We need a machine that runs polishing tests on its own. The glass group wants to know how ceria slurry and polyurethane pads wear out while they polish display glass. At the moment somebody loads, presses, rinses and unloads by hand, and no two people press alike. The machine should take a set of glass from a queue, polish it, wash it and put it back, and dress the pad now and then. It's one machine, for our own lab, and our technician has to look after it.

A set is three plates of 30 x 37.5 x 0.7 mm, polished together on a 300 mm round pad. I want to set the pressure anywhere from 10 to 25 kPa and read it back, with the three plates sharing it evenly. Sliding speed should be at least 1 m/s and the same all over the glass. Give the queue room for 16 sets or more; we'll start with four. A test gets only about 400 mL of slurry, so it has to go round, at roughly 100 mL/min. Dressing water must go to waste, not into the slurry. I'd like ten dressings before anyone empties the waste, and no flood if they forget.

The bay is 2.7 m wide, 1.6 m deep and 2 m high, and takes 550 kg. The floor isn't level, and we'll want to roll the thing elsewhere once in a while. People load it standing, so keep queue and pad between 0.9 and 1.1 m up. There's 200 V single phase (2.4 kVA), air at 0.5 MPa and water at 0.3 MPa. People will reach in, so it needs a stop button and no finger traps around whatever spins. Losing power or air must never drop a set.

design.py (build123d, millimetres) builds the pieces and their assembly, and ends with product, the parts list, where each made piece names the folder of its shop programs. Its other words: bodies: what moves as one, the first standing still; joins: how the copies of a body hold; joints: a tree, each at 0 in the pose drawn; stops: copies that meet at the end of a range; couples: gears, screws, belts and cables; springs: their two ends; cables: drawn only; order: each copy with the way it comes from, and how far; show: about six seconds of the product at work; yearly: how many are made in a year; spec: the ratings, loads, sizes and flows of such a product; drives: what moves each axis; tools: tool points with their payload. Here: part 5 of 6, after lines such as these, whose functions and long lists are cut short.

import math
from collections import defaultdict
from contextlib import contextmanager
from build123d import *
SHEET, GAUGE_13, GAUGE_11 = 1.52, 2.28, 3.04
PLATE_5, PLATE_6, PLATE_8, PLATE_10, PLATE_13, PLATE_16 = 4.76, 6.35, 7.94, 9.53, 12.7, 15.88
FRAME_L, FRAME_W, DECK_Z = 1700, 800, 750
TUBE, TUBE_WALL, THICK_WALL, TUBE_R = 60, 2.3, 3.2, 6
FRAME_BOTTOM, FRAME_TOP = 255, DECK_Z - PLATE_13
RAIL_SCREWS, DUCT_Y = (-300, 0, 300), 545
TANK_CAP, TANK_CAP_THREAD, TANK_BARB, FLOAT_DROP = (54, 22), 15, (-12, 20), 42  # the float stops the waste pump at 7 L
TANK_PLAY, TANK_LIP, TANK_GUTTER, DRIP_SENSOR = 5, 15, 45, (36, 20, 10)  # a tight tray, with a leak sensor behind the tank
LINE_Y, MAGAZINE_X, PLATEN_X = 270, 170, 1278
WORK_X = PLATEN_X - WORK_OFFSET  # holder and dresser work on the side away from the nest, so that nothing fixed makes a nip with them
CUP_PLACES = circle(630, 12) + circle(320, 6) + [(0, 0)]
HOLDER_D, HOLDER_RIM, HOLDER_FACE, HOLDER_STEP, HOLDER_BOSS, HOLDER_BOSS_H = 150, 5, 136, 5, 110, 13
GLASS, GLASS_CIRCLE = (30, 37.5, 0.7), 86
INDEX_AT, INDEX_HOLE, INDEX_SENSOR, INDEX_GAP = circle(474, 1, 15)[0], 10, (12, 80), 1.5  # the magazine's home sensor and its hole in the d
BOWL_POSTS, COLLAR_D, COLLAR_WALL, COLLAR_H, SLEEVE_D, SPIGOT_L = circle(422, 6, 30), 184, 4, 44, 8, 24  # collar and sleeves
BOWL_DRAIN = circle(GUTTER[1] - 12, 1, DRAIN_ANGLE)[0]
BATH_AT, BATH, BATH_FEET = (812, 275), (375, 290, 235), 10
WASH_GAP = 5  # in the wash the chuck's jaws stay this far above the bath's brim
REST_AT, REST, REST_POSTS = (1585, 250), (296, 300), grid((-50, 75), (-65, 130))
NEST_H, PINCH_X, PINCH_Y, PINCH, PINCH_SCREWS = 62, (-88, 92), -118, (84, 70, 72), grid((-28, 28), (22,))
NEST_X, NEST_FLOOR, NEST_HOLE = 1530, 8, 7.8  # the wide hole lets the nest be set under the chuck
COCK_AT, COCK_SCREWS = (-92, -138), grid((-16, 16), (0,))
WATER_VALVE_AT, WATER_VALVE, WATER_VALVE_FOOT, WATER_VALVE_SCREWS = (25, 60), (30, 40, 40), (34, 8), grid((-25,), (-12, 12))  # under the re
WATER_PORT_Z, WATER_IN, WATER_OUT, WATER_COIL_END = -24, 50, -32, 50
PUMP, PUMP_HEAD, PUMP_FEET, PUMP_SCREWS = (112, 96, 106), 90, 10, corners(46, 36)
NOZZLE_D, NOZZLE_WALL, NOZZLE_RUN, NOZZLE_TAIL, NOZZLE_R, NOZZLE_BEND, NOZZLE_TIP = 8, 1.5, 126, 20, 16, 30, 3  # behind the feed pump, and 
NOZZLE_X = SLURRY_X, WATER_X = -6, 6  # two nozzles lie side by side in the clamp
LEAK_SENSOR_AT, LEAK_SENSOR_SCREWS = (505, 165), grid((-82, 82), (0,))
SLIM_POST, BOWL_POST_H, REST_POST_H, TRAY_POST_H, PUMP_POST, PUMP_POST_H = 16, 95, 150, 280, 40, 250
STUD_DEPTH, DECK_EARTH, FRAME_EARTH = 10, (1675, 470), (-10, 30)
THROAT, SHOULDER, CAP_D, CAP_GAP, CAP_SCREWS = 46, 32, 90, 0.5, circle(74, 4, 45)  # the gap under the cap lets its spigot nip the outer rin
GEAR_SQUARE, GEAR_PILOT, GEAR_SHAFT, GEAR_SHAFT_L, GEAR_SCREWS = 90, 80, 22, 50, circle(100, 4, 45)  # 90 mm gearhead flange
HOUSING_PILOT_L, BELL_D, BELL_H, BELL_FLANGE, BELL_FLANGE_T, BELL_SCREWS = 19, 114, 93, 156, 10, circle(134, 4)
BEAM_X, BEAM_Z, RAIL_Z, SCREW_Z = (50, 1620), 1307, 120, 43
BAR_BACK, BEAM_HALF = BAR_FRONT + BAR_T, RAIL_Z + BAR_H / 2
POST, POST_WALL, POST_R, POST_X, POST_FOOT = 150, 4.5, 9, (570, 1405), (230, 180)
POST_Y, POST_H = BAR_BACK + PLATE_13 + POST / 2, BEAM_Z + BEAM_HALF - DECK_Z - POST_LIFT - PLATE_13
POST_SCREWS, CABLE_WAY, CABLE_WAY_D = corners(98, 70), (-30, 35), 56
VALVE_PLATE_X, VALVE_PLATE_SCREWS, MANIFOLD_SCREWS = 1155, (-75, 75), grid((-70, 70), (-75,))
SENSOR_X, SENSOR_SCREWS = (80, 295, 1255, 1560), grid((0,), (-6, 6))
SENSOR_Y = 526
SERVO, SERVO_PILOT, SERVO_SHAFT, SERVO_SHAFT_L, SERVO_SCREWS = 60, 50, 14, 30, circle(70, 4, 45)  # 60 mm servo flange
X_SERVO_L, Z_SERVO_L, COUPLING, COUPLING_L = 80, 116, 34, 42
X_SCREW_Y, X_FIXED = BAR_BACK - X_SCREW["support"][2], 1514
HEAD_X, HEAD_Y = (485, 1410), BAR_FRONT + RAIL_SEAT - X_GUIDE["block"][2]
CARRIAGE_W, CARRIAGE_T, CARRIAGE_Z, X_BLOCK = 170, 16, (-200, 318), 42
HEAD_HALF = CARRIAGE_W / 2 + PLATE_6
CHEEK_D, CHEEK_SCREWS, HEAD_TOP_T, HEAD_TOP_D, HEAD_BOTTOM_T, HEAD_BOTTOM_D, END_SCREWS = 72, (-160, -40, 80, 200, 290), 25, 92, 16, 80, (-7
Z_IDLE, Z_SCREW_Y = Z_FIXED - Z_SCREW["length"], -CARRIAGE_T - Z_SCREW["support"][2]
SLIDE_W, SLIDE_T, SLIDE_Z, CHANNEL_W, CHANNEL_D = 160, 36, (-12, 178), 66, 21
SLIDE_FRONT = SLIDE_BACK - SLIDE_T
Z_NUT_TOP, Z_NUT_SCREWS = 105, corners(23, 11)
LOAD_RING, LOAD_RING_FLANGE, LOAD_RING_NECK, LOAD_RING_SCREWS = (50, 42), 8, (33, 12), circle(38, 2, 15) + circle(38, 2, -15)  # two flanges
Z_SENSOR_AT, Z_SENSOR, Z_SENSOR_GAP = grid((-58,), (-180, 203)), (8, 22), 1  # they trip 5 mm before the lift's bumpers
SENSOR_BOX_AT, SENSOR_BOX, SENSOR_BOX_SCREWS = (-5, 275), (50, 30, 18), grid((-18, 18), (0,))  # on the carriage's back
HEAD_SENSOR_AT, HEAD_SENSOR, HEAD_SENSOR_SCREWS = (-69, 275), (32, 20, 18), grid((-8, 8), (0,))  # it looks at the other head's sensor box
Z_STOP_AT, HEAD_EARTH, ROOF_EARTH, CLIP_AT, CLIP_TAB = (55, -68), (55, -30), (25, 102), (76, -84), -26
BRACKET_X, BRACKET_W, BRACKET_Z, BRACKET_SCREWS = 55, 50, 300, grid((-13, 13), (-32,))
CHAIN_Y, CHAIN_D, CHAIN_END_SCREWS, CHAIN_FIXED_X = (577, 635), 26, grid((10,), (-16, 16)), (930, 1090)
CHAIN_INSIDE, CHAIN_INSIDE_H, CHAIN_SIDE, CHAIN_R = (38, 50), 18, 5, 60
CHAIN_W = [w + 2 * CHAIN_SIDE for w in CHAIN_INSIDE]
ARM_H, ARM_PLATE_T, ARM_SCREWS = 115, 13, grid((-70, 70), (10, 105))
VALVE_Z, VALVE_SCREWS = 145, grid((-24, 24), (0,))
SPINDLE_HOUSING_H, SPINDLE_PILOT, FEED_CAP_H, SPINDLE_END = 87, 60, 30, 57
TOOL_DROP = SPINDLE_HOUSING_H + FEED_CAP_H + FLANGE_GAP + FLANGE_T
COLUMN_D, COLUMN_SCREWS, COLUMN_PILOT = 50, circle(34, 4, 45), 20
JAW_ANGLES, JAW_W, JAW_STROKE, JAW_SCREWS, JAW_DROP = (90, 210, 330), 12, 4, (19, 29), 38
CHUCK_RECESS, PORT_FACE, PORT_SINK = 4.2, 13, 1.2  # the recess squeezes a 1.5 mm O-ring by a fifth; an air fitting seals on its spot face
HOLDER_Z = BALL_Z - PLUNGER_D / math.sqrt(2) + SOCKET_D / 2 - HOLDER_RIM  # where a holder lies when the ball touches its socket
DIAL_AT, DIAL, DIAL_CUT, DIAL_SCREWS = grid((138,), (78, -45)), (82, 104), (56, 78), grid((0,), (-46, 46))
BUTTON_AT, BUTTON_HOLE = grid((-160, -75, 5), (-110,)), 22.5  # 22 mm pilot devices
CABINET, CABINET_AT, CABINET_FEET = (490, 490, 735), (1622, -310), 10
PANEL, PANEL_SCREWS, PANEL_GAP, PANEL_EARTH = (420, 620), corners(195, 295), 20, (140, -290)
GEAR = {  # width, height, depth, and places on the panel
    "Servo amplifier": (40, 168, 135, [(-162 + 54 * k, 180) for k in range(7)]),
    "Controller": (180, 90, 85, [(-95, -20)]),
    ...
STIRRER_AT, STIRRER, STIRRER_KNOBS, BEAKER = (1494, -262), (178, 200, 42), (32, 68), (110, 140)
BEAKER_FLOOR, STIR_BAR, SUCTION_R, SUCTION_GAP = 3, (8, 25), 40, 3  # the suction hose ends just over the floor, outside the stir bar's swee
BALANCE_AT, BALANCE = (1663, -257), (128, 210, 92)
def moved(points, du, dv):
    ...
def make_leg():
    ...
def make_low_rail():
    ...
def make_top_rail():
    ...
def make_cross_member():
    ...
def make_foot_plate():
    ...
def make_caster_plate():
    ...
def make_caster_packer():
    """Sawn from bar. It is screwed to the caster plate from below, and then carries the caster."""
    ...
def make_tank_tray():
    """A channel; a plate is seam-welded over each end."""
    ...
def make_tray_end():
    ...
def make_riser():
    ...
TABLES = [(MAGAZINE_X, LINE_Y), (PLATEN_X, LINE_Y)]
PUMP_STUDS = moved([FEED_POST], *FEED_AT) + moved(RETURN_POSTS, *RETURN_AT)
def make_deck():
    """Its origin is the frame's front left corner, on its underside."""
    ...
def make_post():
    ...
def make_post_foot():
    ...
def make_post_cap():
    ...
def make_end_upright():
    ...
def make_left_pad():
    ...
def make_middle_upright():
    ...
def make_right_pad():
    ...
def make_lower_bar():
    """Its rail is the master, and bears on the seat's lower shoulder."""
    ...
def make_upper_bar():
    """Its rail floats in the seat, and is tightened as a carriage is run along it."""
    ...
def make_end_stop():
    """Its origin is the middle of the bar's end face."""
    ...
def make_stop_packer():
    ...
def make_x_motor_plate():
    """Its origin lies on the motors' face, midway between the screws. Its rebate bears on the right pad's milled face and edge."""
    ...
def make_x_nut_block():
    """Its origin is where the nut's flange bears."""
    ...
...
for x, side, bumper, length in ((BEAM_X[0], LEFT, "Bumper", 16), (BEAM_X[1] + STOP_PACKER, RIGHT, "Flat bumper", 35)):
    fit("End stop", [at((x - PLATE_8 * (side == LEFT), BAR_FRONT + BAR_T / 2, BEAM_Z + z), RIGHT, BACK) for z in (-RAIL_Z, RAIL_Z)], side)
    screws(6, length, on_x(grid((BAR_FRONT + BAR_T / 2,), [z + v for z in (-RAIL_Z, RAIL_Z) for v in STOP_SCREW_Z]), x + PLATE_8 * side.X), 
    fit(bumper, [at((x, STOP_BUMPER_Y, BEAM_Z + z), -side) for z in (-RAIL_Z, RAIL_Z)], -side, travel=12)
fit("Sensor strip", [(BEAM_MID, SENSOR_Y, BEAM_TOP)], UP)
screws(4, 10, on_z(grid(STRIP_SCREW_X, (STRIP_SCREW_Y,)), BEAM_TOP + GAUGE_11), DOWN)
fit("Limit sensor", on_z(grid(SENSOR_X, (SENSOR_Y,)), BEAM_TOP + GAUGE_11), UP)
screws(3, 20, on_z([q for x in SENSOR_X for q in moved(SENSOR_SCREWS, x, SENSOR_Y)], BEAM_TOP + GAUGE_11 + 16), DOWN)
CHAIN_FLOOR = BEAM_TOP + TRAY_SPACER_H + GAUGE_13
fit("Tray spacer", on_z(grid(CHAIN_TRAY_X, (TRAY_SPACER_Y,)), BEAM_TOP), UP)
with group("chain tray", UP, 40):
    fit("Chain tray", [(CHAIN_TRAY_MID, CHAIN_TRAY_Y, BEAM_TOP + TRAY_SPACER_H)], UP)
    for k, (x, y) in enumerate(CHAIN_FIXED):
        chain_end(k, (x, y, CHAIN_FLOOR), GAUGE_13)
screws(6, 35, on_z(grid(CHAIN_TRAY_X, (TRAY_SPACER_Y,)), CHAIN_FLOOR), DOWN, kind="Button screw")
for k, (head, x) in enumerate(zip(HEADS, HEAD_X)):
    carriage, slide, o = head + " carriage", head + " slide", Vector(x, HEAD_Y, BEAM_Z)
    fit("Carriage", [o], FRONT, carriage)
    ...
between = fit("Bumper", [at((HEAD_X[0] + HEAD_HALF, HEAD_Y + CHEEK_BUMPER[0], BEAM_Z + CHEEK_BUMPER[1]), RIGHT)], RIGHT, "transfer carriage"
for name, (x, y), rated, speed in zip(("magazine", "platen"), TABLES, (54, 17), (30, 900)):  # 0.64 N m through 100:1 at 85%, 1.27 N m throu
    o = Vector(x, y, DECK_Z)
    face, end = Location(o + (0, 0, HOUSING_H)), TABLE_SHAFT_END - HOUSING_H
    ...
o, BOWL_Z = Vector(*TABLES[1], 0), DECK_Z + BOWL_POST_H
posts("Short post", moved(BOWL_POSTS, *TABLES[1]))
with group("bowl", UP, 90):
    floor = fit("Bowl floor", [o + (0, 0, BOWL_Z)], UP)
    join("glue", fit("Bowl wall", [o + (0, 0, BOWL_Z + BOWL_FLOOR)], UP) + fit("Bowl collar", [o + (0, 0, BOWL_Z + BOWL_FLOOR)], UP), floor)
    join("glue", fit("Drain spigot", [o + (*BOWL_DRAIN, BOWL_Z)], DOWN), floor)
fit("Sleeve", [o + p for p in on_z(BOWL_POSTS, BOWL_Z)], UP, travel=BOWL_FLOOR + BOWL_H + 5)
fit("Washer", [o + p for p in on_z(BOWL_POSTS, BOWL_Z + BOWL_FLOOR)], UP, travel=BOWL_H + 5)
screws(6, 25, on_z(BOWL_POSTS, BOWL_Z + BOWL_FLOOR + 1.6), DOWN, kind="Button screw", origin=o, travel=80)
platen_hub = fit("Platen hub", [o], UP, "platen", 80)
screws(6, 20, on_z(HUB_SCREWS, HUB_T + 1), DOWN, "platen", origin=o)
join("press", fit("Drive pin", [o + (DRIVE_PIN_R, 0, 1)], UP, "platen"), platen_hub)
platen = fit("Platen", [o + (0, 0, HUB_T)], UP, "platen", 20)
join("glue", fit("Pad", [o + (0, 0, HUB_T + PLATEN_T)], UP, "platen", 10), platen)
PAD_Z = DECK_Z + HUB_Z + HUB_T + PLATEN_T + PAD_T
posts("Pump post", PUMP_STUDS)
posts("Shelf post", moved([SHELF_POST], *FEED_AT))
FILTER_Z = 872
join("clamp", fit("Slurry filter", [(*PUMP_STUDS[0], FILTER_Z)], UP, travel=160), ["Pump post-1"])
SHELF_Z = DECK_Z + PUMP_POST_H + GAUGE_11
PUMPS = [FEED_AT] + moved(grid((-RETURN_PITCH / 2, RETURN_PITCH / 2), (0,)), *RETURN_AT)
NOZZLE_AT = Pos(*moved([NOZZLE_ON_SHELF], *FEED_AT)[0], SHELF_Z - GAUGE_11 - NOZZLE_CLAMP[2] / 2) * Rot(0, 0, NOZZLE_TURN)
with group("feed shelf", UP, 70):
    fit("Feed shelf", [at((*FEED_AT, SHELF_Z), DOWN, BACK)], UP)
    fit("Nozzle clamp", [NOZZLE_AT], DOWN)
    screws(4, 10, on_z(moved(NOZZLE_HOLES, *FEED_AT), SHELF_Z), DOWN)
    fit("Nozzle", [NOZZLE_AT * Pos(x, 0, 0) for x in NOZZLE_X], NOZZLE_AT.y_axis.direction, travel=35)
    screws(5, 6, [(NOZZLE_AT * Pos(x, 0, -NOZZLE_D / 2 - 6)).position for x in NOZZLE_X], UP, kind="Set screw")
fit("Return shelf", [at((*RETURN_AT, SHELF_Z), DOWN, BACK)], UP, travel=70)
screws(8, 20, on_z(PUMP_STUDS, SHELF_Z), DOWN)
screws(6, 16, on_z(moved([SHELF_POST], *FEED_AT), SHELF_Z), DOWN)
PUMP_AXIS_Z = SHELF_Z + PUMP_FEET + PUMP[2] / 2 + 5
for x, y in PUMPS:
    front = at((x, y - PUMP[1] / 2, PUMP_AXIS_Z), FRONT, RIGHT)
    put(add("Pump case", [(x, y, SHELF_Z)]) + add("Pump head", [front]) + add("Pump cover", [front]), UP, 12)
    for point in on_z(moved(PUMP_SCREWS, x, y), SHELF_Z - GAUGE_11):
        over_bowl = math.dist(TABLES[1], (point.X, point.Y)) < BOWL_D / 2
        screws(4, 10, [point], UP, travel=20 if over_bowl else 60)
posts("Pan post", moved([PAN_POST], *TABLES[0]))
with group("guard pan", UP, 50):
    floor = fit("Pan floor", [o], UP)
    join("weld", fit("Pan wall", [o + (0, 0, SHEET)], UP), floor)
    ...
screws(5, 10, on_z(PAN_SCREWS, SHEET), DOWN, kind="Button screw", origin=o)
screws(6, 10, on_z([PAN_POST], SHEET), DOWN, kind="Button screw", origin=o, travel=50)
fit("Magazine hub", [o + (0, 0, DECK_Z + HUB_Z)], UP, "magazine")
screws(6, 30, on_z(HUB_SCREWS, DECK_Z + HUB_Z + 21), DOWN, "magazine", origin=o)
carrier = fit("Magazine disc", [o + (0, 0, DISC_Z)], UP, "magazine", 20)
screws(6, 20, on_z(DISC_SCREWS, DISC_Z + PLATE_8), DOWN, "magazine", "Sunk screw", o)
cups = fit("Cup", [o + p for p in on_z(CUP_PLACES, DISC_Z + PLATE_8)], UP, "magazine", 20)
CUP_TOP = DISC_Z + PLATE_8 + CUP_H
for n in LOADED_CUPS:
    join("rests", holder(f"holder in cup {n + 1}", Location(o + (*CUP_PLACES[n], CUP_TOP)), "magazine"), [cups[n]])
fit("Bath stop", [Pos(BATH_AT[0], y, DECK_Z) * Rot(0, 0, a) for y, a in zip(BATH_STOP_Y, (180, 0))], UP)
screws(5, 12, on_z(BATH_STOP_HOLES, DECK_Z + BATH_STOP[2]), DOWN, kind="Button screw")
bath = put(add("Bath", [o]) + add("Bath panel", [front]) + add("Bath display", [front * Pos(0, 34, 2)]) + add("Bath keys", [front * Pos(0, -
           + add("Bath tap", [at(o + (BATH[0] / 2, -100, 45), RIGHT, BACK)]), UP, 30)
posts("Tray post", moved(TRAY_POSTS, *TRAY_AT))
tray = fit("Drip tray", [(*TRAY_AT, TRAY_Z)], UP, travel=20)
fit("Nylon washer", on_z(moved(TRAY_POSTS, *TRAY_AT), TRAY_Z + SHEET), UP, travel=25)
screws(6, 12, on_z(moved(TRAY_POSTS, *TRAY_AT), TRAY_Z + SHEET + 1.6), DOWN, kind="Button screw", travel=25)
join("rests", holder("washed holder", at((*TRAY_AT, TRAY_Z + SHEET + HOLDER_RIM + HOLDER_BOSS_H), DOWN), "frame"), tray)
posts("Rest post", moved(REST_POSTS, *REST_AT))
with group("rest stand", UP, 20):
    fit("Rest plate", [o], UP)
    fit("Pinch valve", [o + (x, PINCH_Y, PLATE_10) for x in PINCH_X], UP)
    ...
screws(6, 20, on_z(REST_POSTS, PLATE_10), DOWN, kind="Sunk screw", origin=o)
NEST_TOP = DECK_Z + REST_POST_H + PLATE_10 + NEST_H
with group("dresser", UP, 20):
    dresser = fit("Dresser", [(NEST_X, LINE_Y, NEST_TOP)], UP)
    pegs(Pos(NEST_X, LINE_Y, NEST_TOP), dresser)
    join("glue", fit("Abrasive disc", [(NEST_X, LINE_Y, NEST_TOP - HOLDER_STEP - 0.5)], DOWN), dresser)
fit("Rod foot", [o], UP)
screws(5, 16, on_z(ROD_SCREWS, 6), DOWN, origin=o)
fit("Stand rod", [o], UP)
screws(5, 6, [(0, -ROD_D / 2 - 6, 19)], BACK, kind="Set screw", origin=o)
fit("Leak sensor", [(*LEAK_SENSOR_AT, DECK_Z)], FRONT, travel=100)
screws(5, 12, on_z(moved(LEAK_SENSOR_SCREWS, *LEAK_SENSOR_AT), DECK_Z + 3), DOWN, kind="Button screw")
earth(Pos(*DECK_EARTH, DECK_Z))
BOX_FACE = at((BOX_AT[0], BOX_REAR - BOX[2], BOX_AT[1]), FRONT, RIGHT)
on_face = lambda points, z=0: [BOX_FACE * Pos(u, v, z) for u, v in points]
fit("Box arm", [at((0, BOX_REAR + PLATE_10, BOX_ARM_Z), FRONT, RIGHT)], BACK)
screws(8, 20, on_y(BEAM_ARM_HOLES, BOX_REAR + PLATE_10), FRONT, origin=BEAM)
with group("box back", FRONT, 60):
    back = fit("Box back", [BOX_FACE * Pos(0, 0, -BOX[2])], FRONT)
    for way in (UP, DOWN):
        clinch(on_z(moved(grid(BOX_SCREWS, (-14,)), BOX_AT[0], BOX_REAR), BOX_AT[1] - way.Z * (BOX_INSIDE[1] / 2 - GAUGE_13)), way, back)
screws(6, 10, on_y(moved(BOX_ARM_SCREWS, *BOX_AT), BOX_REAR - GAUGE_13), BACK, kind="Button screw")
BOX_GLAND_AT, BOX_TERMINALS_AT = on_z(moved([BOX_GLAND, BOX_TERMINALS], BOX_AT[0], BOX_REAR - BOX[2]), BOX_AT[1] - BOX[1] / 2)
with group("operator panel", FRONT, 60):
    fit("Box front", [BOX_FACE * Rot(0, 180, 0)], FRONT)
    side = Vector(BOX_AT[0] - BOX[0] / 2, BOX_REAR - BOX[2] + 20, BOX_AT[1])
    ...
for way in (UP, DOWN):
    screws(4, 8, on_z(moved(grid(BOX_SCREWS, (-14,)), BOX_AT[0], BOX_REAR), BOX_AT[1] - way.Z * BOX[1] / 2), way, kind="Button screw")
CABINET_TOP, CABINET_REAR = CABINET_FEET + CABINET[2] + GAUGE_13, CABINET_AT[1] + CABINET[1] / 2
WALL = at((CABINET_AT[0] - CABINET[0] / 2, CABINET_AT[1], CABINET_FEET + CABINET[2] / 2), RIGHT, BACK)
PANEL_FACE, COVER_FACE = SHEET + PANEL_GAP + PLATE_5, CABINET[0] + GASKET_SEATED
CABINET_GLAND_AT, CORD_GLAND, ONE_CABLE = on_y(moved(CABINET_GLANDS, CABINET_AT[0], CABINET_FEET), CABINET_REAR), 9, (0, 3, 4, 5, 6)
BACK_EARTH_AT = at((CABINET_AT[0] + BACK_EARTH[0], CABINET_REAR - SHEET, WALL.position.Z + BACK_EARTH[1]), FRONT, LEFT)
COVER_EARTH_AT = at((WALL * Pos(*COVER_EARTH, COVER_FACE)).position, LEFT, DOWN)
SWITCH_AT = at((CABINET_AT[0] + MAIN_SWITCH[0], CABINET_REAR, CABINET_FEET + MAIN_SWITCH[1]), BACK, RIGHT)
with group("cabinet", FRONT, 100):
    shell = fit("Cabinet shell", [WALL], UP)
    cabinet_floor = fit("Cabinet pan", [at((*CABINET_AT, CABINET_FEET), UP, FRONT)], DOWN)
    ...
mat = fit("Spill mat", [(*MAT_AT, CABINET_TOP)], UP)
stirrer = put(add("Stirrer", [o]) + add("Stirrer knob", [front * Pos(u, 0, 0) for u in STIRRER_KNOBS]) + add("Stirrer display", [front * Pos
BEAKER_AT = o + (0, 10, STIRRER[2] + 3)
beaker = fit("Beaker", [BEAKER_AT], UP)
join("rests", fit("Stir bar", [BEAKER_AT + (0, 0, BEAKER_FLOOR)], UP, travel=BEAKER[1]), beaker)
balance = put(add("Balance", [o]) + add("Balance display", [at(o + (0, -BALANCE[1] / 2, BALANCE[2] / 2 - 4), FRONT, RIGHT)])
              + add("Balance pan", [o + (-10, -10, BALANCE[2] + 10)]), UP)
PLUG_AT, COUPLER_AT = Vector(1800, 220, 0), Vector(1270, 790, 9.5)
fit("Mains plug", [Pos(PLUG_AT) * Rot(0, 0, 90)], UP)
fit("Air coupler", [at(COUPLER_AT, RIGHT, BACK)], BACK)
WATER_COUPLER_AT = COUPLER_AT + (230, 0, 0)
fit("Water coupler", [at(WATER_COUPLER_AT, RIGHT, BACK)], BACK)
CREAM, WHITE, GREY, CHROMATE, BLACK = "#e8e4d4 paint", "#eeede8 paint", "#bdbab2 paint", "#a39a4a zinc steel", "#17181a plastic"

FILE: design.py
# ======================================================== Cables and tubes
# Supply rails
#   200 V AC, 12 A at most: plug > cord > main switch > earth leakage breaker 15 A > filter > two contactors in series > seven servo amplifiers.
#       Ahead of the contactors: the 24 V supply, the amplifiers' control circuits, and the bath (1.2 A), stirrer and balance, which run on their own switches and fuses.
#   Earth: the cord's earth core ends on the terminal block's bar. From there wires run to the gear panel, the cabinet, its side cover, the frame, the deck,
#       both heads and the spindle's arm; coats are masked under the lugs.
#   24 V DC, 10 A: power supply > three 4 A fuses. One feeds controller 1 A, operator box 0.9 A, valves 0.2 A, sensors 0.3 A and the cell amplifier 0.1 A; one the safety
#       relay and contactor coils 0.6 A and, through the relay, two brakes 0.7 A; one, through the relay, the controller's outputs for three pumps 2.5 A, two pinch valves 0.7 A
#       and the water valve 0.2 A.
#   Air, 0.5 MPa: house line > valve manifold > one tube in each chain > chuck valve > chuck. Air opens the chucks and springs shut them, so a holder stays hooked when power or air fails.
#   Water, 0.3 MPa: house line > water valve > second nozzle. It wets the pad for dressing and rinses it afterwards, and runs only while the waste pump draws from the bowl.
# Drives: each amplifier gives 2.8 A rated and 8.4 A at peak; the 200 W motors draw 1.3 and 4.6 A, the 400 W motor 2.6 and 8.4 A; cores of 0.75 mm2, one of them earth.
#   Amplifiers 1, 2: X1 and X2 servos and encoders, by the cables up the frame's right end; limited to 140 N, as the beam has no guard.
#   Amplifiers 3, 4: Z1 and Z2 servos, brakes and encoders, by a motor and an encoder cable through the right post and the chains; limited to 300 N up and 70 N down,
#       which with the polishing slide's weight gives 235 N on the work. Until the ball has touched, 50 N on the load cell stops the polishing lift.
#       Over the bath a soft limit ends Z1's stroke with the jaws above the brim; a washed holder then drains there for five seconds.
#       Each brake's 24 V comes through the safety relay and then a brake relay, which its amplifier pulls only while the motor has torque.
#   Amplifier 5: spindle motor and Hall sensors, by its own cable through the right post and the rear chain.
#   Amplifiers 6, 7: platen and magazine servos and encoders, under the deck. The magazine, which is loaded by hand, is limited to 15 N m: 94 N at the inner cups.
# Polishing load: the slide hangs on the load cell, which is tared while the slide creeps down to land and takes 30 N as the touch; three pegs on top of the holder's give only 11 N.
#   The spindle then creeps a third of a turn, so that the pegs drop in. The lift backs off, and on its way down again squeezes the plunger's spring by the set load
#   less the holder's own 15 N, 0.55 N for each 0.01 mm; the cell reads it back.
# Controller outputs: chuck valves (signal cables, sensor boxes), manifold (beam cable), pumps, pinch valves and water valve (a lead each).
# Controller inputs: two end and two reference sensors (manifold, beam cable); each lift's two end sensors, the upper one its home, the pressure switches and the sensor
#   between the heads (sensor boxes, signal cables); the load cell (its own screened cable, cell amplifier); index sensor and leak sensor (a lead each); the operator box;
#   the waste tank's float switch and the leak sensor in its tray (one lead): either of them, or a broken wire, stops the feed and waste pumps and shuts the water valve.
# The box cable ends on the upper terminal block. From there the stop button's two contacts go to the safety relay, which drops both contactors, the brakes,
#   the pumps and the water valve, and needs the start button to reset.
# Cables of many cores are drawn as one strand
# Cable ties, hose clips and the plugs on the bought units are left out

cables = []


def route(points, r):
    """The ends of a run of straights with bends of radius r, and the start and end of each bend, with their directions."""
    points = [Vector(p) for p in points]
    ways = [(b - a).normalized() for a, b in zip(points, points[1:])]
    marks = [(points[0], ways[0])]
    for corner, before, after in zip(points[1:], ways, ways[1:]):
        lead = r * math.tan(math.radians(before.get_angle(after)) / 2)
        marks += [(corner - before * lead, before), (corner + after * lead, after)]
    return marks + [(points[-1], ways[-1])]


def cable(d, *runs, finish="black rubber", r=None):
    """runs: a body, the corners on it and, if it has its own, their radius; between two bodies the cable hangs free."""
    through = [[body, [round(v, 1) for v in p], [round(v, 3) for v in way]] for body, points, *own in runs for p, way in route(points, own[0] if own else r or 3.4 * d)]
    cables.append({"d": d, "finish": finish, "through": through})


def terminal(unit, n=0, du=0, dv=0):
    """A point on the front of a unit on the gear panel."""
    _, _, depth, spots = GEAR[unit]
    return (WALL * Pos(spots[n][0] + du, spots[n][1] + dv, PANEL_FACE + depth)).position


def from_cabinet(start, gland, dx=0, dz=0):
    """From a terminal out through a gland."""
    out = CABINET_GLAND_AT[gland] + (dx, 0, dz)
    turn = (out.X, start.Y, out.Z) if abs(start.Z - out.Z) > 110 else (out.X, out.Y - 75, out.Z)
    return [start, (out.X, start.Y, start.Z), turn, out + (0, 90, 0)]


def onward(points, *more):
    """Runs the last straight on to the next corner's y."""
    x, _, z = Vector(points[-1])
    return [*points[:-1], (x, more[0], z), *more[1:]]


AIR, SILICONE, EARTH = "#2a3fa8 plastic", "#e9e2d0 rubber", "#7fa828 plastic"
WAY_Y, DUCT_Z = POST_Y + CABLE_WAY[1], FRAME_BOTTOM + TUBE + 30

CHAIN_LOW, CHAIN_HIGH, CHAIN_LOOP = CHAIN_FLOOR + CHAIN_MIDDLE, BEAM_Z + BRACKET_Z + CHAIN_MIDDLE, (265, 745)


# Inside the cabinet
switch, grip_at, breaker = (SWITCH_AT * Pos(0, 0, -SHEET - 50)).position, CABINET_GLAND_AT[CORD_GLAND], terminal("Breaker", dv=-15)
cable(12, ("frame", [PLUG_AT + (0, -30, 18), PLUG_AT + (0, -110, 18), grip_at + (0, 90, 0), grip_at - (0, 95, 0), (switch.X + 10, grip_at.Y - 95, grip_at.Z + 150),
                     (switch.X + 10, grip_at.Y - 95, switch.Z), switch + (10, 0, 0)]))
corner = WALL.position.Y - CABINET[1] / 2 + 20
cable(8, ("frame", [switch - (10, 0, 0), (switch.X - 10, corner, switch.Z), (switch.X - 10, corner, breaker.Z), breaker + (130, 0, 0), breaker]))
LINKS = [(terminal("Breaker", dv=20), terminal("Mains filter", dv=20)), (terminal("Mains filter", dv=-20), terminal("Contactor", 0, dv=-15)),
         (terminal("Contactor", 0, dv=15), terminal("Contactor", 1, dv=15)), (terminal("Contactor", 1, dv=-15), terminal("Terminal block", du=-35, dv=-8)),
         (terminal("Mains filter"), terminal("Power supply", dv=-25)), (terminal("Mains filter", du=15), terminal("Terminal block", du=-20, dv=8)),
         (terminal("Power supply"), terminal("Fuse block", du=18)), (terminal("Fuse block", du=-18), terminal("Controller", du=75, dv=20)),
         (terminal("Fuse block"), terminal("Safety relay")), (terminal("Safety relay", dv=20), terminal("Controller", du=75)),
         (terminal("Terminal block", 1, 30), terminal("Safety relay", du=-10, dv=10)), (terminal("Terminal block", 1, -30), terminal("Controller", du=75, dv=-20)),
         (terminal("Safety relay", dv=-20), terminal("Contactor", 0)), (terminal("Safety relay", du=10, dv=-20), terminal("Contactor", 1)),
         (terminal("Controller", du=-75, dv=20), terminal("Servo amplifier", 0, dv=-40))]
LINKS += [(terminal("Fuse block", du=-18, dv=-6), terminal("Cell amplifier", du=10)), (terminal("Cell amplifier"), terminal("Controller", du=40, dv=-20))]
for k in (0, 1):
    LINKS += [(terminal("Safety relay", du=-12, dv=-8 - 10 * k), terminal("Brake relay", k, 6)), (terminal("Brake relay", k, -6), terminal("Servo amplifier", 2 + k, -10, -40))]
LINKS += [(terminal("Terminal block", du=5 * k - 10, dv=8), terminal("Servo amplifier", k, dv=-25)) for k in range(7)]
LINKS += [(terminal("Servo amplifier", k, -6, 40), terminal("Servo amplifier", k + 1, 6, 40)) for k in range(6)]
for a, b in LINKS:
    x = WALL.position.X + PANEL_FACE + 160
    cable(5, ("frame", [a, (x, a.Y, a.Z), (x, b.Y, b.Z), b]))
bar, lug = terminal("Terminal block", du=35, dv=-8), (WALL * Pos(PANEL_EARTH[0] + 20, PANEL_EARTH[1], PANEL_FACE + 2.75)).position
cable(4, ("frame", [bar, bar + (30, 0, 0), lug + (60, 35, 0), lug + (0, 35, 0), lug]), finish=EARTH)
barrel = lambda spot, beyond=0, lift=0: (spot * Pos(20 + beyond, 0, 2.75 + lift)).position
start = bar - (0, 5, 0)
cable(4, ("frame", [start, start + (60, 0, 0), barrel(BACK_EARTH_AT, 30, 60), barrel(BACK_EARTH_AT, 30), barrel(BACK_EARTH_AT)]), finish=EARTH)
start, end = bar - (0, 10, 0), barrel(COVER_EARTH_AT, 30)  # with 0.4 m of slack, so that the cover can be stood beside the cabinet
cable(4, ("frame", [start, start + (50, 0, 0), (start.X + 50, start.Y, 60), (start.X + 50, corner + 30, 60), (end.X - 90, corner + 30, 60), (end.X - 90, end.Y, 60), end - (40, 0, 30), end,
                    barrel(COVER_EARTH_AT)]), finish=EARTH)
cable(4, ("frame", [grip_at - (0, 40, 0), grip_at - (40, 90, 0), bar + (80, 4, 0), bar + (0, 4, 0)]), finish=EARTH)  # the cord's earth core, from where it leaves the sheath
lead = from_cabinet(bar + (0, 4, 12), 10, 4, -3)
cable(4, ("frame", onward(lead, 200, (1600, 200, 335), barrel(FRAME_EARTH_AT, 50, 40), barrel(FRAME_EARTH_AT, 25), barrel(FRAME_EARTH_AT))), finish=EARTH)
lead = from_cabinet(bar + (0, 0, 12), 10, 4, 4)
cable(4, ("frame", onward(lead, DECK_EARTH[1], (lead[-1].X + 15, DECK_EARTH[1], lead[-1].Z + 70), (lead[-1].X + 15, DECK_EARTH[1], DECK_Z + 2.75), (DECK_EARTH[0] + 20, DECK_EARTH[1], DECK_Z + 2.75))), finish=EARTH)


# Heads and beam. The leads lie side by side in each chain, from front to back; none is thicker than 8 mm, so the chain bends them at 7.5 diameters or more
LANES = ({"earth": 4, "motor": 8, "encoder": 6, "signal": 6, "air": 6}, {"earth": 4, "cell": 3, "spindle": 8, "motor": 8, "encoder": 6, "signal": 6, "air": 6})
IN_GLAND = ((0, -4.3), (2.5, 4.3), (-4.3, 2.5))  # places for cables of 8, 6 and 4 mm
STARTS = (  # terminal, gland and place in it
    {"motor": (terminal("Servo amplifier", 2), 13, 0), "encoder": (terminal("Servo amplifier", 2, dv=20), 13, 1), "earth": (bar + (0, 0, 4), 13, 2),
     "signal": (terminal("Controller", du=-45, dv=10), 11, 0)},
    {"motor": (terminal("Servo amplifier", 3), 1, 0), "encoder": (terminal("Servo amplifier", 3, dv=20), 1, 1), "earth": (bar + (0, 0, 8), 1, 2),
     "spindle": (terminal("Servo amplifier", 4), 2, 0), "signal": (terminal("Controller", du=-55, dv=-10), 2, 1), "cell": (terminal("Cell amplifier", du=-10), 2, 2)})
RISER_X, CLIP_Z, FINISHES = POST_X[1] + CABLE_WAY[0], BEAM_Z + CARRIAGE_Z[1] + HEAD_TOP_T + 14, {"earth": EARTH, "air": AIR}


def lane(k, name):
    sizes, n = list(LANES[k].values()), list(LANES[k]).index(name)
    gap = (CHAIN_INSIDE[k] - sum(sizes)) / (len(sizes) + 1)
    return CHAIN_Y[k] - CHAIN_INSIDE[k] / 2 + sum(sizes[:n]) + sizes[n] / 2 + (n + 1) * gap


def in_chain(k, y, start):
    bend = CHAIN_LOOP[k]
    return "frame", [(start, y, CHAIN_LOW), (bend, y, CHAIN_LOW), (bend, y, CHAIN_HIGH), (bend + CHAIN_R + 2, y, CHAIN_HIGH)], CHAIN_R


def head_lead(k, name, turn, onward_points, *more):
    """From the cabinet up the right post, or from the manifold, through the chain, and turn mm on out of it."""
    y, fixed, out = lane(k, name), CHAIN_FIXED_X[k], HEAD_X[k] + BRACKET_X
    if name == "air":
        tap = VALVE_PLATE_X + (-45, 15)[k]
        feed = [(tap, BAR_BACK + PLATE_5 + 50, 1353), (tap, 690, 1353), (tap + 60, 690, 1535), (fixed + 100, y, 1530)]
    else:
        start, gland, place = STARTS[k][name]
        lead, x, way_y, over = from_cabinet(start, gland, *IN_GLAND[place]), RISER_X + (11, -3)[k], WAY_Y + y - CHAIN_Y[k], (1558, 1538)[k]
        feed = onward(lead, way_y, (x, way_y, lead[-1].Z), (x, way_y, over), (fixed + 115, y, over))
    cable(LANES[k][name], ("frame", feed + [(fixed + 55, y, CHAIN_LOW), (fixed + 5, y, CHAIN_LOW)]), in_chain(k, y, fixed - 20),
          (HEADS[k] + " carriage", [(out - 30, y, CHAIN_HIGH), (out + turn, y, CHAIN_HIGH), *onward_points], 3 * LANES[k][name]), *more, finish=FINISHES.get(name, "black rubber"))


def head_loop(k, d, in_clip, down_y, up_y, bottom, end):
    """The corners through the clip on the head's top, and the run on the slide: a hanging loop gives the slack for the lift."""
    x, z = HEAD_X[k] + CLIP_AT[0] + in_clip[0], CLIP_Z + in_clip[1]
    return ([(x, HEAD_Y - 55, z), (x, down_y, z), (x, down_y, z - 3 * d - 5)],
            (HEADS[k] + " slide", [(x, down_y, bottom + 3 * d + 5), (x, down_y, bottom), (x, up_y, bottom), *end], 3 * d))


for k, (head, x) in enumerate(zip(HEADS, HEAD_X)):
    carriage, slide, o, out = head + " carriage", head + " slide", Vector(x, HEAD_Y, BEAM_Z), x + BRACKET_X
    for side in (-1, 1):
        y = CHAIN_Y[k] + side * (CHAIN_W[k] - CHAIN_D) / 2
        cable(CHAIN_D, in_chain(k, y, CHAIN_FIXED_X[k] - 20), (carriage, [(out - 40, y, CHAIN_HIGH), (out - 20, y, CHAIN_HIGH)]), finish=BLACK)
    servo_top, servo_y = BEAM_Z + CARRIAGE_Z[1] + HEAD_TOP_T + Z_SERVO_L, HEAD_Y + Z_SCREW_Y + SERVO / 2
    for name, below, plug in (("motor", 34, 12), ("encoder", 10, 8)):
        y, z = lane(k, name), servo_top - below
        head_lead(k, name, 45, [(out + 45, y, z - 45), (x, y, z), (x, servo_y + plug, z)])
    lug = o + (HEAD_EARTH[0] + 20, HEAD_EARTH[1], CARRIAGE_Z[1] + HEAD_TOP_T + 2.75)
    head_lead(k, "earth", 42, [lug + (22, 42, 0), lug + (22, 0, 0), lug])
    box, (w, h, d) = o + (SENSOR_BOX_AT[0], 0, SENSOR_BOX_AT[1]), SENSOR_BOX
    head_lead(k, "signal", 40, [(out + 40, lane(k, "signal"), box.Z), (box.X, lane(k, "signal"), box.Z), box + (0, d, 0)])
    valve, arm_top = o + (50, SLIDE_FRONT - 40, VALVE_Z), BEAM_Z + SLIDE_Z[0] + ARM_H
    clip, loop = head_loop(k, 6, (-6, 2), 398, 358, 1362, [(x + 70, 358, 1420), (valve.X, 358, valve.Z + 12), valve + (0, 0, 12)])
    start = box + (10, d / 2, h / 2)
    cable(6, (carriage, [start, (start.X, start.Y, clip[0][2]), (clip[0][0], start.Y, clip[0][2]), *clip[1:]], 18), loop)
    clip, loop = head_loop(k, 6, (-2, -7), 405, 350, 1350, [(x + 74, 350, 1415), (valve.X, 350, valve.Z - 10), valve + (0, 0, -10)])
    over_top = [(out + 85, HEAD_Y + v, CLIP_Z) for v in (25, -25)]  # the transfer head's tube passes above the polishing head when the two meet
    head_lead(k, "air", 85, (over_top, [(out + 85, HEAD_Y - 25, CLIP_Z - 7)])[k] + clip, loop)
    if k == 1:
        plug = Vector(x + GEAR_SQUARE / 2 + 7, LINE_Y + 22, arm_top + 78)
        clip, loop = head_loop(k, 8, (6, 3), 387, 325, 1370, [(plug.X, 325, plug.Z), plug])
        head_lead(k, "spindle", 68, [(out + 68, HEAD_Y + 10, CLIP_Z + 6), *clip], loop)
        cell = o + (LOAD_RING[0] / 2, Z_SCREW_Y, Z_NUT_TOP + LOAD_RING_FLANGE / 2)
        clip, loop = head_loop(k, 3, (-1, 9), 388, 368, 1385, [(x + 75, 368, cell.Z + 78), cell + (12, -55, 78), cell + (9.5, 0, 78), cell + (9.5, 0, 0), cell])
        head_lead(k, "cell", 55, [(out + 55, HEAD_Y + 20, CLIP_Z + 12), *clip], loop)
        roof = Vector(x + ROOF_EARTH[0] + 20, LINE_Y + ROOF_EARTH[1], arm_top + 2.75)
        clip, loop = head_loop(k, 4, (6, -6), 408, roof.Y, 1325, [(x + 90, roof.Y, roof.Z), roof])
        cable(4, (carriage, [lug, lug + (20, 0, 0), *clip], 12), loop, finish=EARTH)
        cable(3, (carriage, [o + (HEAD_SENSOR_AT[0] + HEAD_SENSOR[0] / 2, d / 2, HEAD_SENSOR_AT[1]), box + (-w / 2, d / 2, 0)]))
    side = (-1, 1)[k]
    for (y, z), shift in zip(Z_SENSOR_AT, (-5, 5)):
        start, beside, level = o + (side * (SLIDE_W / 2 + Z_SENSOR_GAP + Z_SENSOR[1]), y, z), x + side * (HEAD_HALF + 7), box.Z + shift
        cable(3, (carriage, [start, start + (side * 11, 0, 0), start + (side * 11, 0, 18), (beside, start.Y + 13 - 2 * shift, start.Z + 45), (beside, start.Y + 13 - 2 * shift, level),
                             (beside, HEAD_Y + 12, level), (box.X + side * w / 2, HEAD_Y + 12, level)]), r=9)
    port = Vector(x, LINE_Y + (COLUMN_D, CAP_D)[k] / 2 - PORT_SINK + FITTING_L, BEAM_Z + SLIDE_Z[0] - (TOOL_DROP - COLUMN_PORT_Z, SPINDLE_HOUSING_H + FEED_PORT_Z)[k])
    cable(6, (slide, [(x - 60, 402, BEAM_Z + VALVE_Z), (x - 86, 402, BEAM_Z + VALVE_Z), (x - 78, 385, port.Z), (x, 385, port.Z), port]), finish=AIR)
    plug_x, plug_z = BEAM_X[1] + X_SERVO_L - 34, BEAM_Z + (-SCREW_Z, SCREW_Z)[k]
    feed, y = from_cabinet(terminal("Servo amplifier", k), 4 + k), (702, 680)[k]
    cable(10, ("frame", onward(feed, y, (feed[-1].X, y, plug_z - 150), (plug_x, y, plug_z), (plug_x, X_SCREW_Y + SERVO / 2 + 12, plug_z))))
MANIFOLD_END, MANIFOLD_TOP = Vector(VALVE_PLATE_X + 80, BAR_BACK + PLATE_5 + 8, BEAM_Z + RAIL_Z - 74), BEAM_Z + RAIL_Z - 48
lead, x = from_cabinet(terminal("Controller", du=-30), 11, *IN_GLAND[1]), RISER_X - 15
cable(6, ("frame", onward(lead, WAY_Y + 36, (x, WAY_Y + 36, lead[-1].Z), (x, WAY_Y, lead[-1].Z + 70), (x, WAY_Y, 1505), (1290, WAY_Y, 1505), (1250, 615, 1400),
                          MANIFOLD_END + (15, 26, -110), MANIFOLD_END + (-35, 26, -110), MANIFOLD_END + (-35, 26, -26))))
cable(8, ("frame", [COUPLER_AT, COUPLER_AT + (-50, 0, 0), COUPLER_AT + (-50, 40, 80), (1270, 830, 1100), MANIFOLD_END + (45, 60, -12), MANIFOLD_END + (45, 0, -12), MANIFOLD_END + (0, 0, -12)]), finish=AIR)
for x, side, y, socket in zip(SENSOR_X, (1, 1, -1, -1), (596, 591, 591, 596), (-66, -74, 74, 66)):
    z = BEAM_TOP + 11
    cable(4, ("frame", [(x + 14 * side, SENSOR_Y, z), (x + 44 * side, SENSOR_Y, z), (x + 44 * side, y, z), (VALVE_PLATE_X + socket, y, z), (VALVE_PLATE_X + socket, y, MANIFOLD_TOP)]))

# Under the deck
SERVO_PLUG_Y, SERVO_PLUG_Z = LINE_Y + SERVO / 2 + 12, DECK_Z - PLATE_13 - BELL_H - TABLE_GEAR_L - TABLE_SERVO_L + 34
cable(10, ("frame", onward(from_cabinet(terminal("Servo amplifier", 5), 0), 430, (PLATEN_X, 430, SERVO_PLUG_Z), (PLATEN_X, SERVO_PLUG_Y, SERVO_PLUG_Z))))


def through_duct(points, dy, dz):
    x, _, z = Vector(points[-1])
    return [*points[:-1], (x, 300, z), (x + 20, DUCT_Y + dy, DUCT_Z + dz)]


cable(10, ("frame", through_duct(from_cabinet(terminal("Servo amplifier", 6), 3), -15, 0) + [
    (MAGAZINE_X, DUCT_Y - 15, DUCT_Z), (MAGAZINE_X, 420, SERVO_PLUG_Z), (MAGAZINE_X, SERVO_PLUG_Y, SERVO_PLUG_Z)]))
way_x, BOX_BLOCK = POST_X[0] + CABLE_WAY[0], BOX_TERMINALS_AT + (0, 0, SHEET + GEAR["Terminal block"][2])
cable(14, ("frame", through_duct(from_cabinet(terminal("Terminal block", 1), 6), 10, 0) + [
    (150, DUCT_Y + 10, DUCT_Z), (150, WAY_Y, 480), (way_x, WAY_Y, 480), (way_x, WAY_Y, 1540), (400, WAY_Y, 1540), (400, 660, 1225), (50, 625, 1225),
    BOX_GLAND_AT + (0, 0, -85), BOX_GLAND_AT + (0, 0, 96), (BOX_BLOCK.X, BOX_GLAND_AT.Y, BOX_GLAND_AT.Z + 96), (BOX_BLOCK.X, BOX_GLAND_AT.Y, BOX_BLOCK.Z)]))
BEHIND_DECK = FRAME_W + 28
index = INDEX_FACE - (0, 0, INDEX_SENSOR[1])
for d, lead, dy, dz, turn_x, ends in (
        (7, from_cabinet(terminal("Terminal block", du=20, dv=-8), 10, -3, -2), -12, -16, 205, [Vector(BATH_AT[0], BATH_AT[1] + BATH[1] / 2, DECK_Z + 25)]),
        (4, from_cabinet(terminal("Controller", du=-10), 7, 4, 4), 12, -16, 225, [Vector(440, LEAK_SENSOR_AT[1] + 35, DECK_Z + 10)]),
        (4, from_cabinet(terminal("Controller", du=-20, dv=-12), 7, 4, -4), 2, -16, 215, [Vector(index.X, index.Y, DECK_Z + 10), index])):
    x, _, z = ends[0]
    cable(d, ("frame", through_duct(lead, dy, dz) + [(turn_x, DUCT_Y + dy, DUCT_Z + dz), (turn_x, BEHIND_DECK, DUCT_Z + dz), (x, BEHIND_DECK, 420), (x, BEHIND_DECK, z), *ends]))
behind, ahead = (DRIP_SENSOR_AT + (side * DRIP_SENSOR[0] / 2, 0, DRIP_SENSOR[2] / 2) for side in (-1, 1))
lead, float_at = from_cabinet(terminal("Controller", dv=-12), 7, -4, -4), TANK_CAP_AT + (0, 0, TANK_CAP[1] - TANK_CAP_THREAD + 6)
cable(4, ("frame", through_duct(lead, -22, 12) + [(500, DUCT_Y - 22, DUCT_Z + 12), (500, behind.Y, DUCT_Z + 12), (500, behind.Y, behind.Z), behind]))
cable(4, ("frame", [ahead, ahead + (25, 0, 0), (ahead.X + 25, ahead.Y, float_at.Z + 50), float_at + (0, 0, 50), float_at]))

# Inside the operator box
back_of_screen = (BOX_FACE * Pos(10, -30, -48)).position
cable(6, ("frame", [BOX_BLOCK + (-30, 4, 0), (BOX_BLOCK.X - 30, BOX_BLOCK.Y + 4, back_of_screen.Z), (back_of_screen.X, BOX_BLOCK.Y + 4, back_of_screen.Z), back_of_screen]))
for (u, v), dx in zip(DIAL_AT, (-15, 5)):
    side = (BOX_FACE * Pos(u - DIAL_CUT[0] / 2 + 0.5, v, -80)).position
    cable(4, ("frame", [(BOX_BLOCK.X + dx, side.Y, BOX_BLOCK.Z), (BOX_BLOCK.X + dx, side.Y, side.Z), side]))
for k, spot in enumerate(on_face(BUTTON_AT, -48)):
    start, end = BOX_BLOCK + (-43, 10 - 10 * k, -5), spot.position
    cable(4, ("frame", [start, (end.X, start.Y, start.Z), (end.X, end.Y, start.Z)]))

# Pumps, pinch valves, stirrer and balance
PINCH_AT = [Vector(REST_AT[0] + x, REST_AT[1] + PINCH_Y, DECK_Z + REST_POST_H + PLATE_10) for x in PINCH_X]
pump_lead = lambda n: Vector(PUMPS[n][0] + 35, PUMPS[n][1] + PUMP[1] / 2, SHELF_Z + 37)
lead, end = from_cabinet(terminal("Controller", du=10), 7, -4, 4), pump_lead(0)
cable(5, ("frame", onward(lead, -10, (1760, -10, 790), (end.X + 28, 55, 770), (end.X + 28, 55, 975), (end.X, 150, 975), (end.X, 150, end.Z), end)))
for n in (1, 2):
    lead, end, y = from_cabinet(terminal("Controller", du=15 + 10 * n), 8, 8 * n - 12, 4), pump_lead(n), 760 - 15 * n
    cable(5, ("frame", onward(lead, y - 20, (1750, y, 640), (1750, y, end.Z), (end.X - 30, y, end.Z), end - (30, 0, 0))))
    lead, end = from_cabinet(terminal("Controller", du=35 + 10 * n), 8, 8 * n - 12, -4), PINCH_AT[n - 1] + (PINCH[0] / 2, 18, 25)
    cable(5, ("frame", onward(lead, 190, (lead[-1].X, 190, end.Z), (end.X + 35, 190, end.Z), end + (35, 0, 0), end)))
for k, ((x, y), size) in enumerate(((STIRRER_AT, STIRRER), (BALANCE_AT, BALANCE))):
    lead, z = from_cabinet(terminal("Terminal block", du=10 * k - 10, dv=-8), 12, 8 * k - 4), CABINET_TOP + 20
    cable(6, ("frame", onward(lead, CABINET_REAR + 48, (lead[-1].X, CABINET_REAR + 48, 680), (x, CABINET_REAR + 48, z), (x, y + size[1] / 2, z))))

# Slurry: beaker > strainer > feed pump > nozzle; bowl > drain cock > pinch valve > return pump > beaker, or > pinch valve > waste pump > vented cap > tank
port = lambda n, side, drop=0: Vector(PUMPS[n][0] + 22 * side, PUMPS[n][1] - PUMP[1] / 2 - 14, PUMP_AXIS_Z - PUMP_HEAD / 2 - 8 - drop)
tail = lambda back, x=SLURRY_X: (NOZZLE_AT * Pos(x, -NOZZLE_TAIL - back, 0)).position
strainer, barb = Vector(PUMP_STUDS[0][0], PUMP_STUDS[0][1] - PUMP_POST - 8, FILTER_Z), Vector(*moved([BOWL_DRAIN], *TABLES[1])[0], BOWL_Z - SPIGOT_L)
cock, tank_port = Vector(*moved([COCK_AT], *REST_AT)[0], DECK_Z + REST_POST_H - 38), TANK_CAP_AT + (TANK_BARB[0], 0, TANK_CAP[1] - TANK_CAP_THREAD + TANK_BARB[1])
jaws = [p + (0, 0, PINCH[2] + 5) for p in PINCH_AT]
TUBES = [
    [BEAKER_AT + (0, SUCTION_R, BEAKER_FLOOR + SUCTION_GAP), BEAKER_AT + (0, SUCTION_R, 180), strainer + (110, -60, 0), strainer + (110, 0, 0), strainer + (60, 0, 0)],
    [strainer + (-10, 0, 0), strainer + (-50, 0, 0), strainer + (-50, -15, 58), port(0, -1, 45), port(0, -1)],
    [port(0, 1), port(0, 1, 92) + (0, -8, 0), (tail(31).X, tail(31).Y, port(0, 1, 92).Z), tail(31), tail(0)],
    [barb, barb - (0, 0, 50), cock + (-56, -25, -91), cock + (-56, -10, 0), cock + (-26, 0, 0)],
    *([cock + (26, 0, 0), cock + (70, 0, 0), cock + (70, -62, 0), (p.X, cock.Y - 62, cock.Z + 45), (p.X, cock.Y - 62, p.Z), p - (0, 13, 0)] for p in jaws),
    [jaws[0] + (0, 13, 0), jaws[0] + (0, 48, 0), jaws[0] + (125, 48, 0), (jaws[0].X + 125, 450, 930), port(1, 1, 88), port(1, 1)],
    [jaws[1] + (0, 13, 0), jaws[1] + (0, 300, 0), port(2, -1, 88), port(2, -1)],
    [port(1, -1), port(1, -1, 250), (1600, 420, 768), (1600, -30, 768), BEAKER_AT + (20, 90, 200), BEAKER_AT + (20, -15, 200), BEAKER_AT + (20, -15, 12)],
    [port(2, 1), port(2, 1, 600), (1600, 480, 410), (tank_port.X, 480, 410), tank_port + (0, 90, 45), tank_port + (0, 0, 45), tank_port],
]
for points in TUBES:
    cable(9.6, ("frame", points), finish=SILICONE, r=29)  # 6.4 mm bore

# Water: up behind the frame to its valve, then under the bowl to its nozzle
on_valve = lambda u, v: Vector(*moved([WATER_VALVE_AT], *REST_AT)[0], DECK_Z + REST_POST_H) + (u, v, WATER_PORT_Z)
inlet, elbow, solenoid = on_valve(0, WATER_IN), on_valve(0, WATER_OUT - 45), on_valve(WATER_COIL_END, 0)
water_top, hose_z = tail(31, WATER_X), DECK_Z + 6
cable(8, ("frame", [WATER_COUPLER_AT, WATER_COUPLER_AT + (-50, 0, 0), WATER_COUPLER_AT + (-50, 40, 80), (inlet.X, BEHIND_DECK, inlet.Z), inlet]), finish="#f2f2f2 plastic")
cable(9.6, ("frame", [on_valve(0, WATER_OUT), elbow, (water_top.X, elbow.Y, hose_z), (water_top.X, water_top.Y, hose_z), water_top, tail(0, WATER_X)]), finish=SILICONE, r=29)
lead = from_cabinet(terminal("Controller", du=65), 12, 0, -5)
cable(4, ("frame", onward(lead, solenoid.Y, (lead[-1].X, solenoid.Y, solenoid.Z), solenoid)))

# ======================================================== One working cycle

CHUCK_SEAT = BEAM_Z + SLIDE_Z[0] - TOOL_DROP
reach = lambda rim_z: rim_z + 0.2 - HOLDER_Z - CHUCK_SEAT
grip = lambda head, closed: {f"{head} jaw {n}": JAW_STROKE * closed for n in (1, 2, 3)}
ON_PAD = reach(PAD_Z + GLASS[2] + HOLDER_STEP)
IN_BATH = DECK_Z + BATH_FEET + BATH[2] + WASH_GAP + JAW_DROP - CHUCK_SEAT
show = [
    {"move": {"magazine": 60, "x1": MAGAZINE_X + CUP_PLACES[12][0] - HEAD_X[0], "x2": NEST_X - HEAD_X[1]}, "seconds": 0.9},
    {"move": {"z1": reach(CUP_TOP), "z2": reach(NEST_TOP)}, "seconds": 0.6},
    {"move": {**grip("transfer", 1), **grip("polishing", 1)}, "seconds": 0.2},
    {"move": {**grip("transfer", 0), **grip("polishing", 0)}, "seconds": 0.2},
    {"move": {"z1": 0, "z2": 0}, "seconds": 0.5},
    {"move": {"x1": BATH_AT[0] - HEAD_X[0], "x2": WORK_X - HEAD_X[1]}, "seconds": 0.9},
    {"move": {"z1": IN_BATH, "z2": ON_PAD}, "seconds": 0.7},
    {"move": {"platen": -1080, "spindle": -1080}, "seconds": 1.4, "steady": True},
    {"move": {"z1": 0, "z2": 0}, "seconds": 0.6},
    {"move": {"x1": WORK_X - HEAD_X[0], "x2": NEST_X - HEAD_X[1]}, "seconds": 0.7},
    {"move": {"x1": 0, "x2": 0, "magazine": 120}, "seconds": 1},
]

if __name__ == "__main__":
    def copies(piece, shape):
        return [place * shape for place in places[piece]]

    assembly = Compound(children=[
        *copies("Riser", make_riser()),  # Riser
        *copies("Leg", make_leg()),  # Leg
        *copies("Top rail", make_top_rail()),  # Top rail
        *copies("Cross member", make_cross_member()),  # Cross member
        *copies("Low rail", make_low_rail()),  # Low rail
        *copies("Foot plate", make_foot_plate()),  # Foot plate
        *copies("Caster plate", make_caster_plate()),  # Caster plate
        *copies("Tank tray", make_tank_tray()),  # Tank tray
        *copies("Tray end", make_tray_end()),  # Tray end
        *copies("Rivet nut", make_rivet_nut()),  # Rivet nut
        *copies("Earth lug", make_earth_lug()),  # Earth lug
        *copies("Toothed washer", make_toothed_washer()),  # Toothed washer
        *copies("Levelling foot", make_levelling_foot()),  # Levelling foot
        *copies("Foot nut", make_foot_nut()),  # Foot nut
        *copies("Caster packer", make_caster_packer()),  # Caster packer
        *copies("Caster fork", make_caster_fork()),  # Caster fork
        *copies("Caster hub", make_caster_hub()),  # Caster hub
        *copies("Caster tyre", make_caster_tyre()),  # Caster tyre
        *copies("Wiring duct", make_wiring_duct()),  # Wiring duct
        *copies("Duct lid", make_duct_lid()),  # Duct lid
        *copies("Waste tank", make_waste_tank()),  # Waste tank
        *copies("Tank cap", make_tank_cap()),  # Tank cap
        *copies("Drip sensor", make_drip_sensor()),  # Drip sensor
        *copies("Deck", make_deck()),  # Deck
        *copies("Post foot", make_post_foot()),  # Post foot
        *copies("Post", make_post()),  # Post
        *copies("Post cap", make_post_cap()),  # Post cap
        *copies("Jack screw", make_jack_screw()),  # Jack screw
        *copies("Jack nut", make_jack_nut()),  # Jack nut
        *copies("Spherical washer", make_spherical_washer()),  # Spherical washer
        *copies("Left pad", make_left_pad()),  # Left pad
        *copies("Cable bush", make_cable_bush()),  # Cable bush
        *copies("Right pad", make_right_pad()),  # Right pad
        *copies("Lower bar", make_lower_bar()),  # Lower bar
        *copies("Dowel", make_dowel()),  # Dowel
        *copies("Upper bar", make_upper_bar()),  # Upper bar
        *copies("End upright", make_end_upright()),  # End upright
        *copies("Middle upright", make_middle_upright()),  # Middle upright
        *copies("X rail", make_x_rail()),  # X rail
        *copies("X block", make_x_block()),  # X block
        *copies("Valve plate", make_valve_plate()),  # Valve plate
        *copies("Valve manifold", make_valve_manifold()),  # Valve manifold
        *copies("X nut block", make_x_nut_block()),  # X nut block
        *copies("X screw", make_x_screw()),  # X screw
        *copies("X nut", make_x_nut()),  # X nut
        *copies("X fixed support", make_x_fixed_support()),  # X fixed support
        *copies("X fixed race", make_x_fixed_race()),  # X fixed race
        *copies("X idle support", make_x_idle_support()),  # X idle support
        *copies("X idle race", make_x_idle_race()),  # X idle race
        *copies("X idle clip", make_x_idle_clip()),  # X idle clip
        *copies("Servo coupling", make_servo_coupling()),  # Servo coupling
        *copies("X motor plate", make_x_motor_plate()),  # X motor plate
        *copies("X servo", make_x_servo()),  # X servo
        *copies("X servo rotor", make_servo_rotor()),  # X servo rotor
        *copies("End stop", make_end_stop()),  # End stop
        *copies("Stop packer", make_stop_packer()),  # Stop packer
        *copies("Bumper", make_bumper()),  # Bumper
        *copies("Flat bumper", make_flat_bumper()),  # Flat bumper
        *copies("Sensor strip", make_sensor_strip()),  # Sensor strip
        *copies("Limit sensor", make_limit_sensor()),  # Limit sensor
        *copies("Tray spacer", make_tray_spacer()),  # Tray spacer
        *copies("Chain tray", make_chain_tray()),  # Chain tray
        *copies("Chain end", make_chain_end()),  # Chain end
        *copies("Wide chain end", make_wide_chain_end()),  # Wide chain end
        *copies("Stop nut", make_stop_nut()),  # Stop nut
        *copies("Carriage", make_carriage()),  # Carriage
        *copies("Sensor dog", make_sensor_dog()),  # Sensor dog
        *copies("Z rail", make_z_rail()),  # Z rail
        *copies("Z block", make_z_block()),  # Z block
        *copies("Z nut block", make_z_nut_block()),  # Z nut block
        *copies("Z screw", make_z_screw()),  # Z screw
        *copies("Z nut", make_z_nut()),  # Z nut
        *copies("Z fixed support", make_z_fixed_support()),  # Z fixed support
        *copies("Z fixed race", make_z_fixed_race()),  # Z fixed race
        *copies("Z idle support", make_z_idle_support()),  # Z idle support
        *copies("Z idle race", make_z_idle_race()),  # Z idle race
        *copies("Z idle clip", make_z_idle_clip()),  # Z idle clip
        *copies("Head top", make_head_top()),  # Head top
        *copies("Short post", make_short_post()),  # Short post
        *copies("Cable clip", make_cable_clip()),  # Cable clip
        *copies("Z servo", make_z_servo()),  # Z servo
        *copies("Z servo rotor", make_servo_rotor()),  # Z servo rotor
        *copies("Head bottom", make_head_bottom()),  # Head bottom
        *copies("Head cheek", make_head_cheek()),  # Head cheek
        *copies("Lift sensor", make_lift_sensor()),  # Lift sensor
        *copies("Lift sensor nut", make_lift_sensor_nut()),  # Lift sensor nut
        *copies("Sensor box", make_sensor_box()),  # Sensor box
        *copies("Head sensor", make_head_sensor()),  # Head sensor
        *copies("Short chain bracket", make_short_chain_bracket()),  # Short chain bracket
        *copies("Slide", make_slide()),  # Slide
        *copies("Chuck valve", make_chuck_valve()),  # Chuck valve
        *copies("Transfer arm", make_transfer_arm()),  # Transfer arm
        *copies("Gripper column", make_gripper_column()),  # Gripper column
        *copies("Air fitting", make_air_fitting()),  # Air fitting
        *copies("Gusset", make_gusset()),  # Gusset
        *copies("Arm plate", make_arm_plate()),  # Arm plate
        *copies("O-ring", make_o_ring()),  # O-ring
        *copies("Chuck body", make_chuck_body()),  # Chuck body
        *copies("Chuck jaw", make_chuck_jaw()),  # Chuck jaw
        *copies("Claw", make_claw()),  # Claw
        *copies("Load ring", make_load_ring()),  # Load ring
        *copies("Long chain bracket", make_long_chain_bracket()),  # Long chain bracket
        *copies("Spindle housing", make_spindle_housing()),  # Spindle housing
        *copies("Bearing inner ring", make_bearing_inner()),  # Bearing inner ring
        *copies("Bearing outer ring", make_bearing_outer()),  # Bearing outer ring
        *copies("Outer spacer", make_outer_spacer()),  # Outer spacer
        *copies("Inner spacer", make_inner_spacer()),  # Inner spacer
        *copies("Feed cap", make_feed_cap()),  # Feed cap
        *copies("Lip seal", make_lip_seal()),  # Lip seal
        *copies("Circlip", make_circlip()),  # Circlip
        *copies("Spindle shaft", make_spindle_shaft()),  # Spindle shaft
        *copies("Lock nut", make_lock_nut()),  # Lock nut
        *copies("Spindle floor", make_spindle_floor()),  # Spindle floor
        *copies("Gear coupling", make_gear_coupling()),  # Gear coupling
        *copies("Spindle roof", make_spindle_roof()),  # Spindle roof
        *copies("Spindle motor", make_spindle_motor()),  # Spindle motor
        *copies("Spindle motor shaft", make_gear_output()),  # Spindle motor shaft
        *copies("Spindle motor plug", make_spindle_plug()),  # Spindle motor plug
        *copies("Arm cheek", make_arm_cheek()),  # Arm cheek
        *copies("Arm cover", make_arm_cover()),  # Arm cover
        *copies("Driver", make_driver()),  # Driver
        *copies("Drive peg", make_peg()),  # Drive peg
        *copies("Plunger", make_plunger()),  # Plunger
        *copies("Load spring", make_load_spring()),  # Load spring
        *copies("Plunger bush", make_plunger_bush()),  # Plunger bush
        *copies("Plunger wiper", make_plunger_wiper()),  # Plunger wiper
        *copies("Sprung peg", make_sprung_peg()),  # Sprung peg
        *copies("Peg spring", make_peg_spring()),  # Peg spring
        *copies("Peg bush", make_peg_bush()),  # Peg bush
        *copies("Peg wiper", make_peg_wiper()),  # Peg wiper
        *copies("Table housing", make_table_housing()),  # Table housing
        *copies("Table cap", make_table_cap()),  # Table cap
        *copies("Table shaft", make_table_shaft()),  # Table shaft
        *copies("Bell housing", make_bell_housing()),  # Bell housing
        *copies("Magazine gearhead", make_table_gearhead()),  # Magazine gearhead
        *copies("Magazine gear shaft", make_gear_output()),  # Magazine gear shaft
        *copies("Magazine servo", make_table_servo()),  # Magazine servo
        *copies("Platen gearhead", make_table_gearhead()),  # Platen gearhead
        *copies("Platen gear shaft", make_gear_output()),  # Platen gear shaft
        *copies("Platen servo", make_table_servo()),  # Platen servo
        *copies("Bowl floor", make_bowl_floor()),  # Bowl floor
        *copies("Bowl wall", make_bowl_wall()),  # Bowl wall
        *copies("Bowl collar", make_bowl_collar()),  # Bowl collar
        *copies("Drain spigot", make_drain_spigot()),  # Drain spigot
        *copies("Sleeve", make_sleeve()),  # Sleeve
        *copies("Washer", make_washer()),  # Washer
        *copies("Pump post", make_pump_post()),  # Pump post
        *copies("Shelf post", make_shelf_post()),  # Shelf post
        *copies("Slurry filter", make_slurry_filter()),  # Slurry filter
        *copies("Feed shelf", make_feed_shelf()),  # Feed shelf
        *copies("Return shelf", make_return_shelf()),  # Return shelf
        *copies("Nozzle clamp", make_nozzle_clamp()),  # Nozzle clamp
        *copies("Pump case", make_pump_case()),  # Pump case
        *copies("Pump head", make_pump_head()),  # Pump head
        *copies("Pump cover", make_pump_cover()),  # Pump cover
        *copies("Platen hub", make_platen_hub()),  # Platen hub
        *copies("Drive pin", make_drive_pin()),  # Drive pin
        *copies("Platen", make_platen()),  # Platen
        *copies("Pad", make_pad()),  # Pad
        *copies("Pan post", make_pan_post()),  # Pan post
        *copies("Pan floor", make_pan_floor()),  # Pan floor
        *copies("Pan wall", make_pan_wall()),  # Pan wall
        *copies("Index sensor", make_index_sensor()),  # Index sensor
        *copies("Index sensor nut", make_index_sensor_nut()),  # Index sensor nut
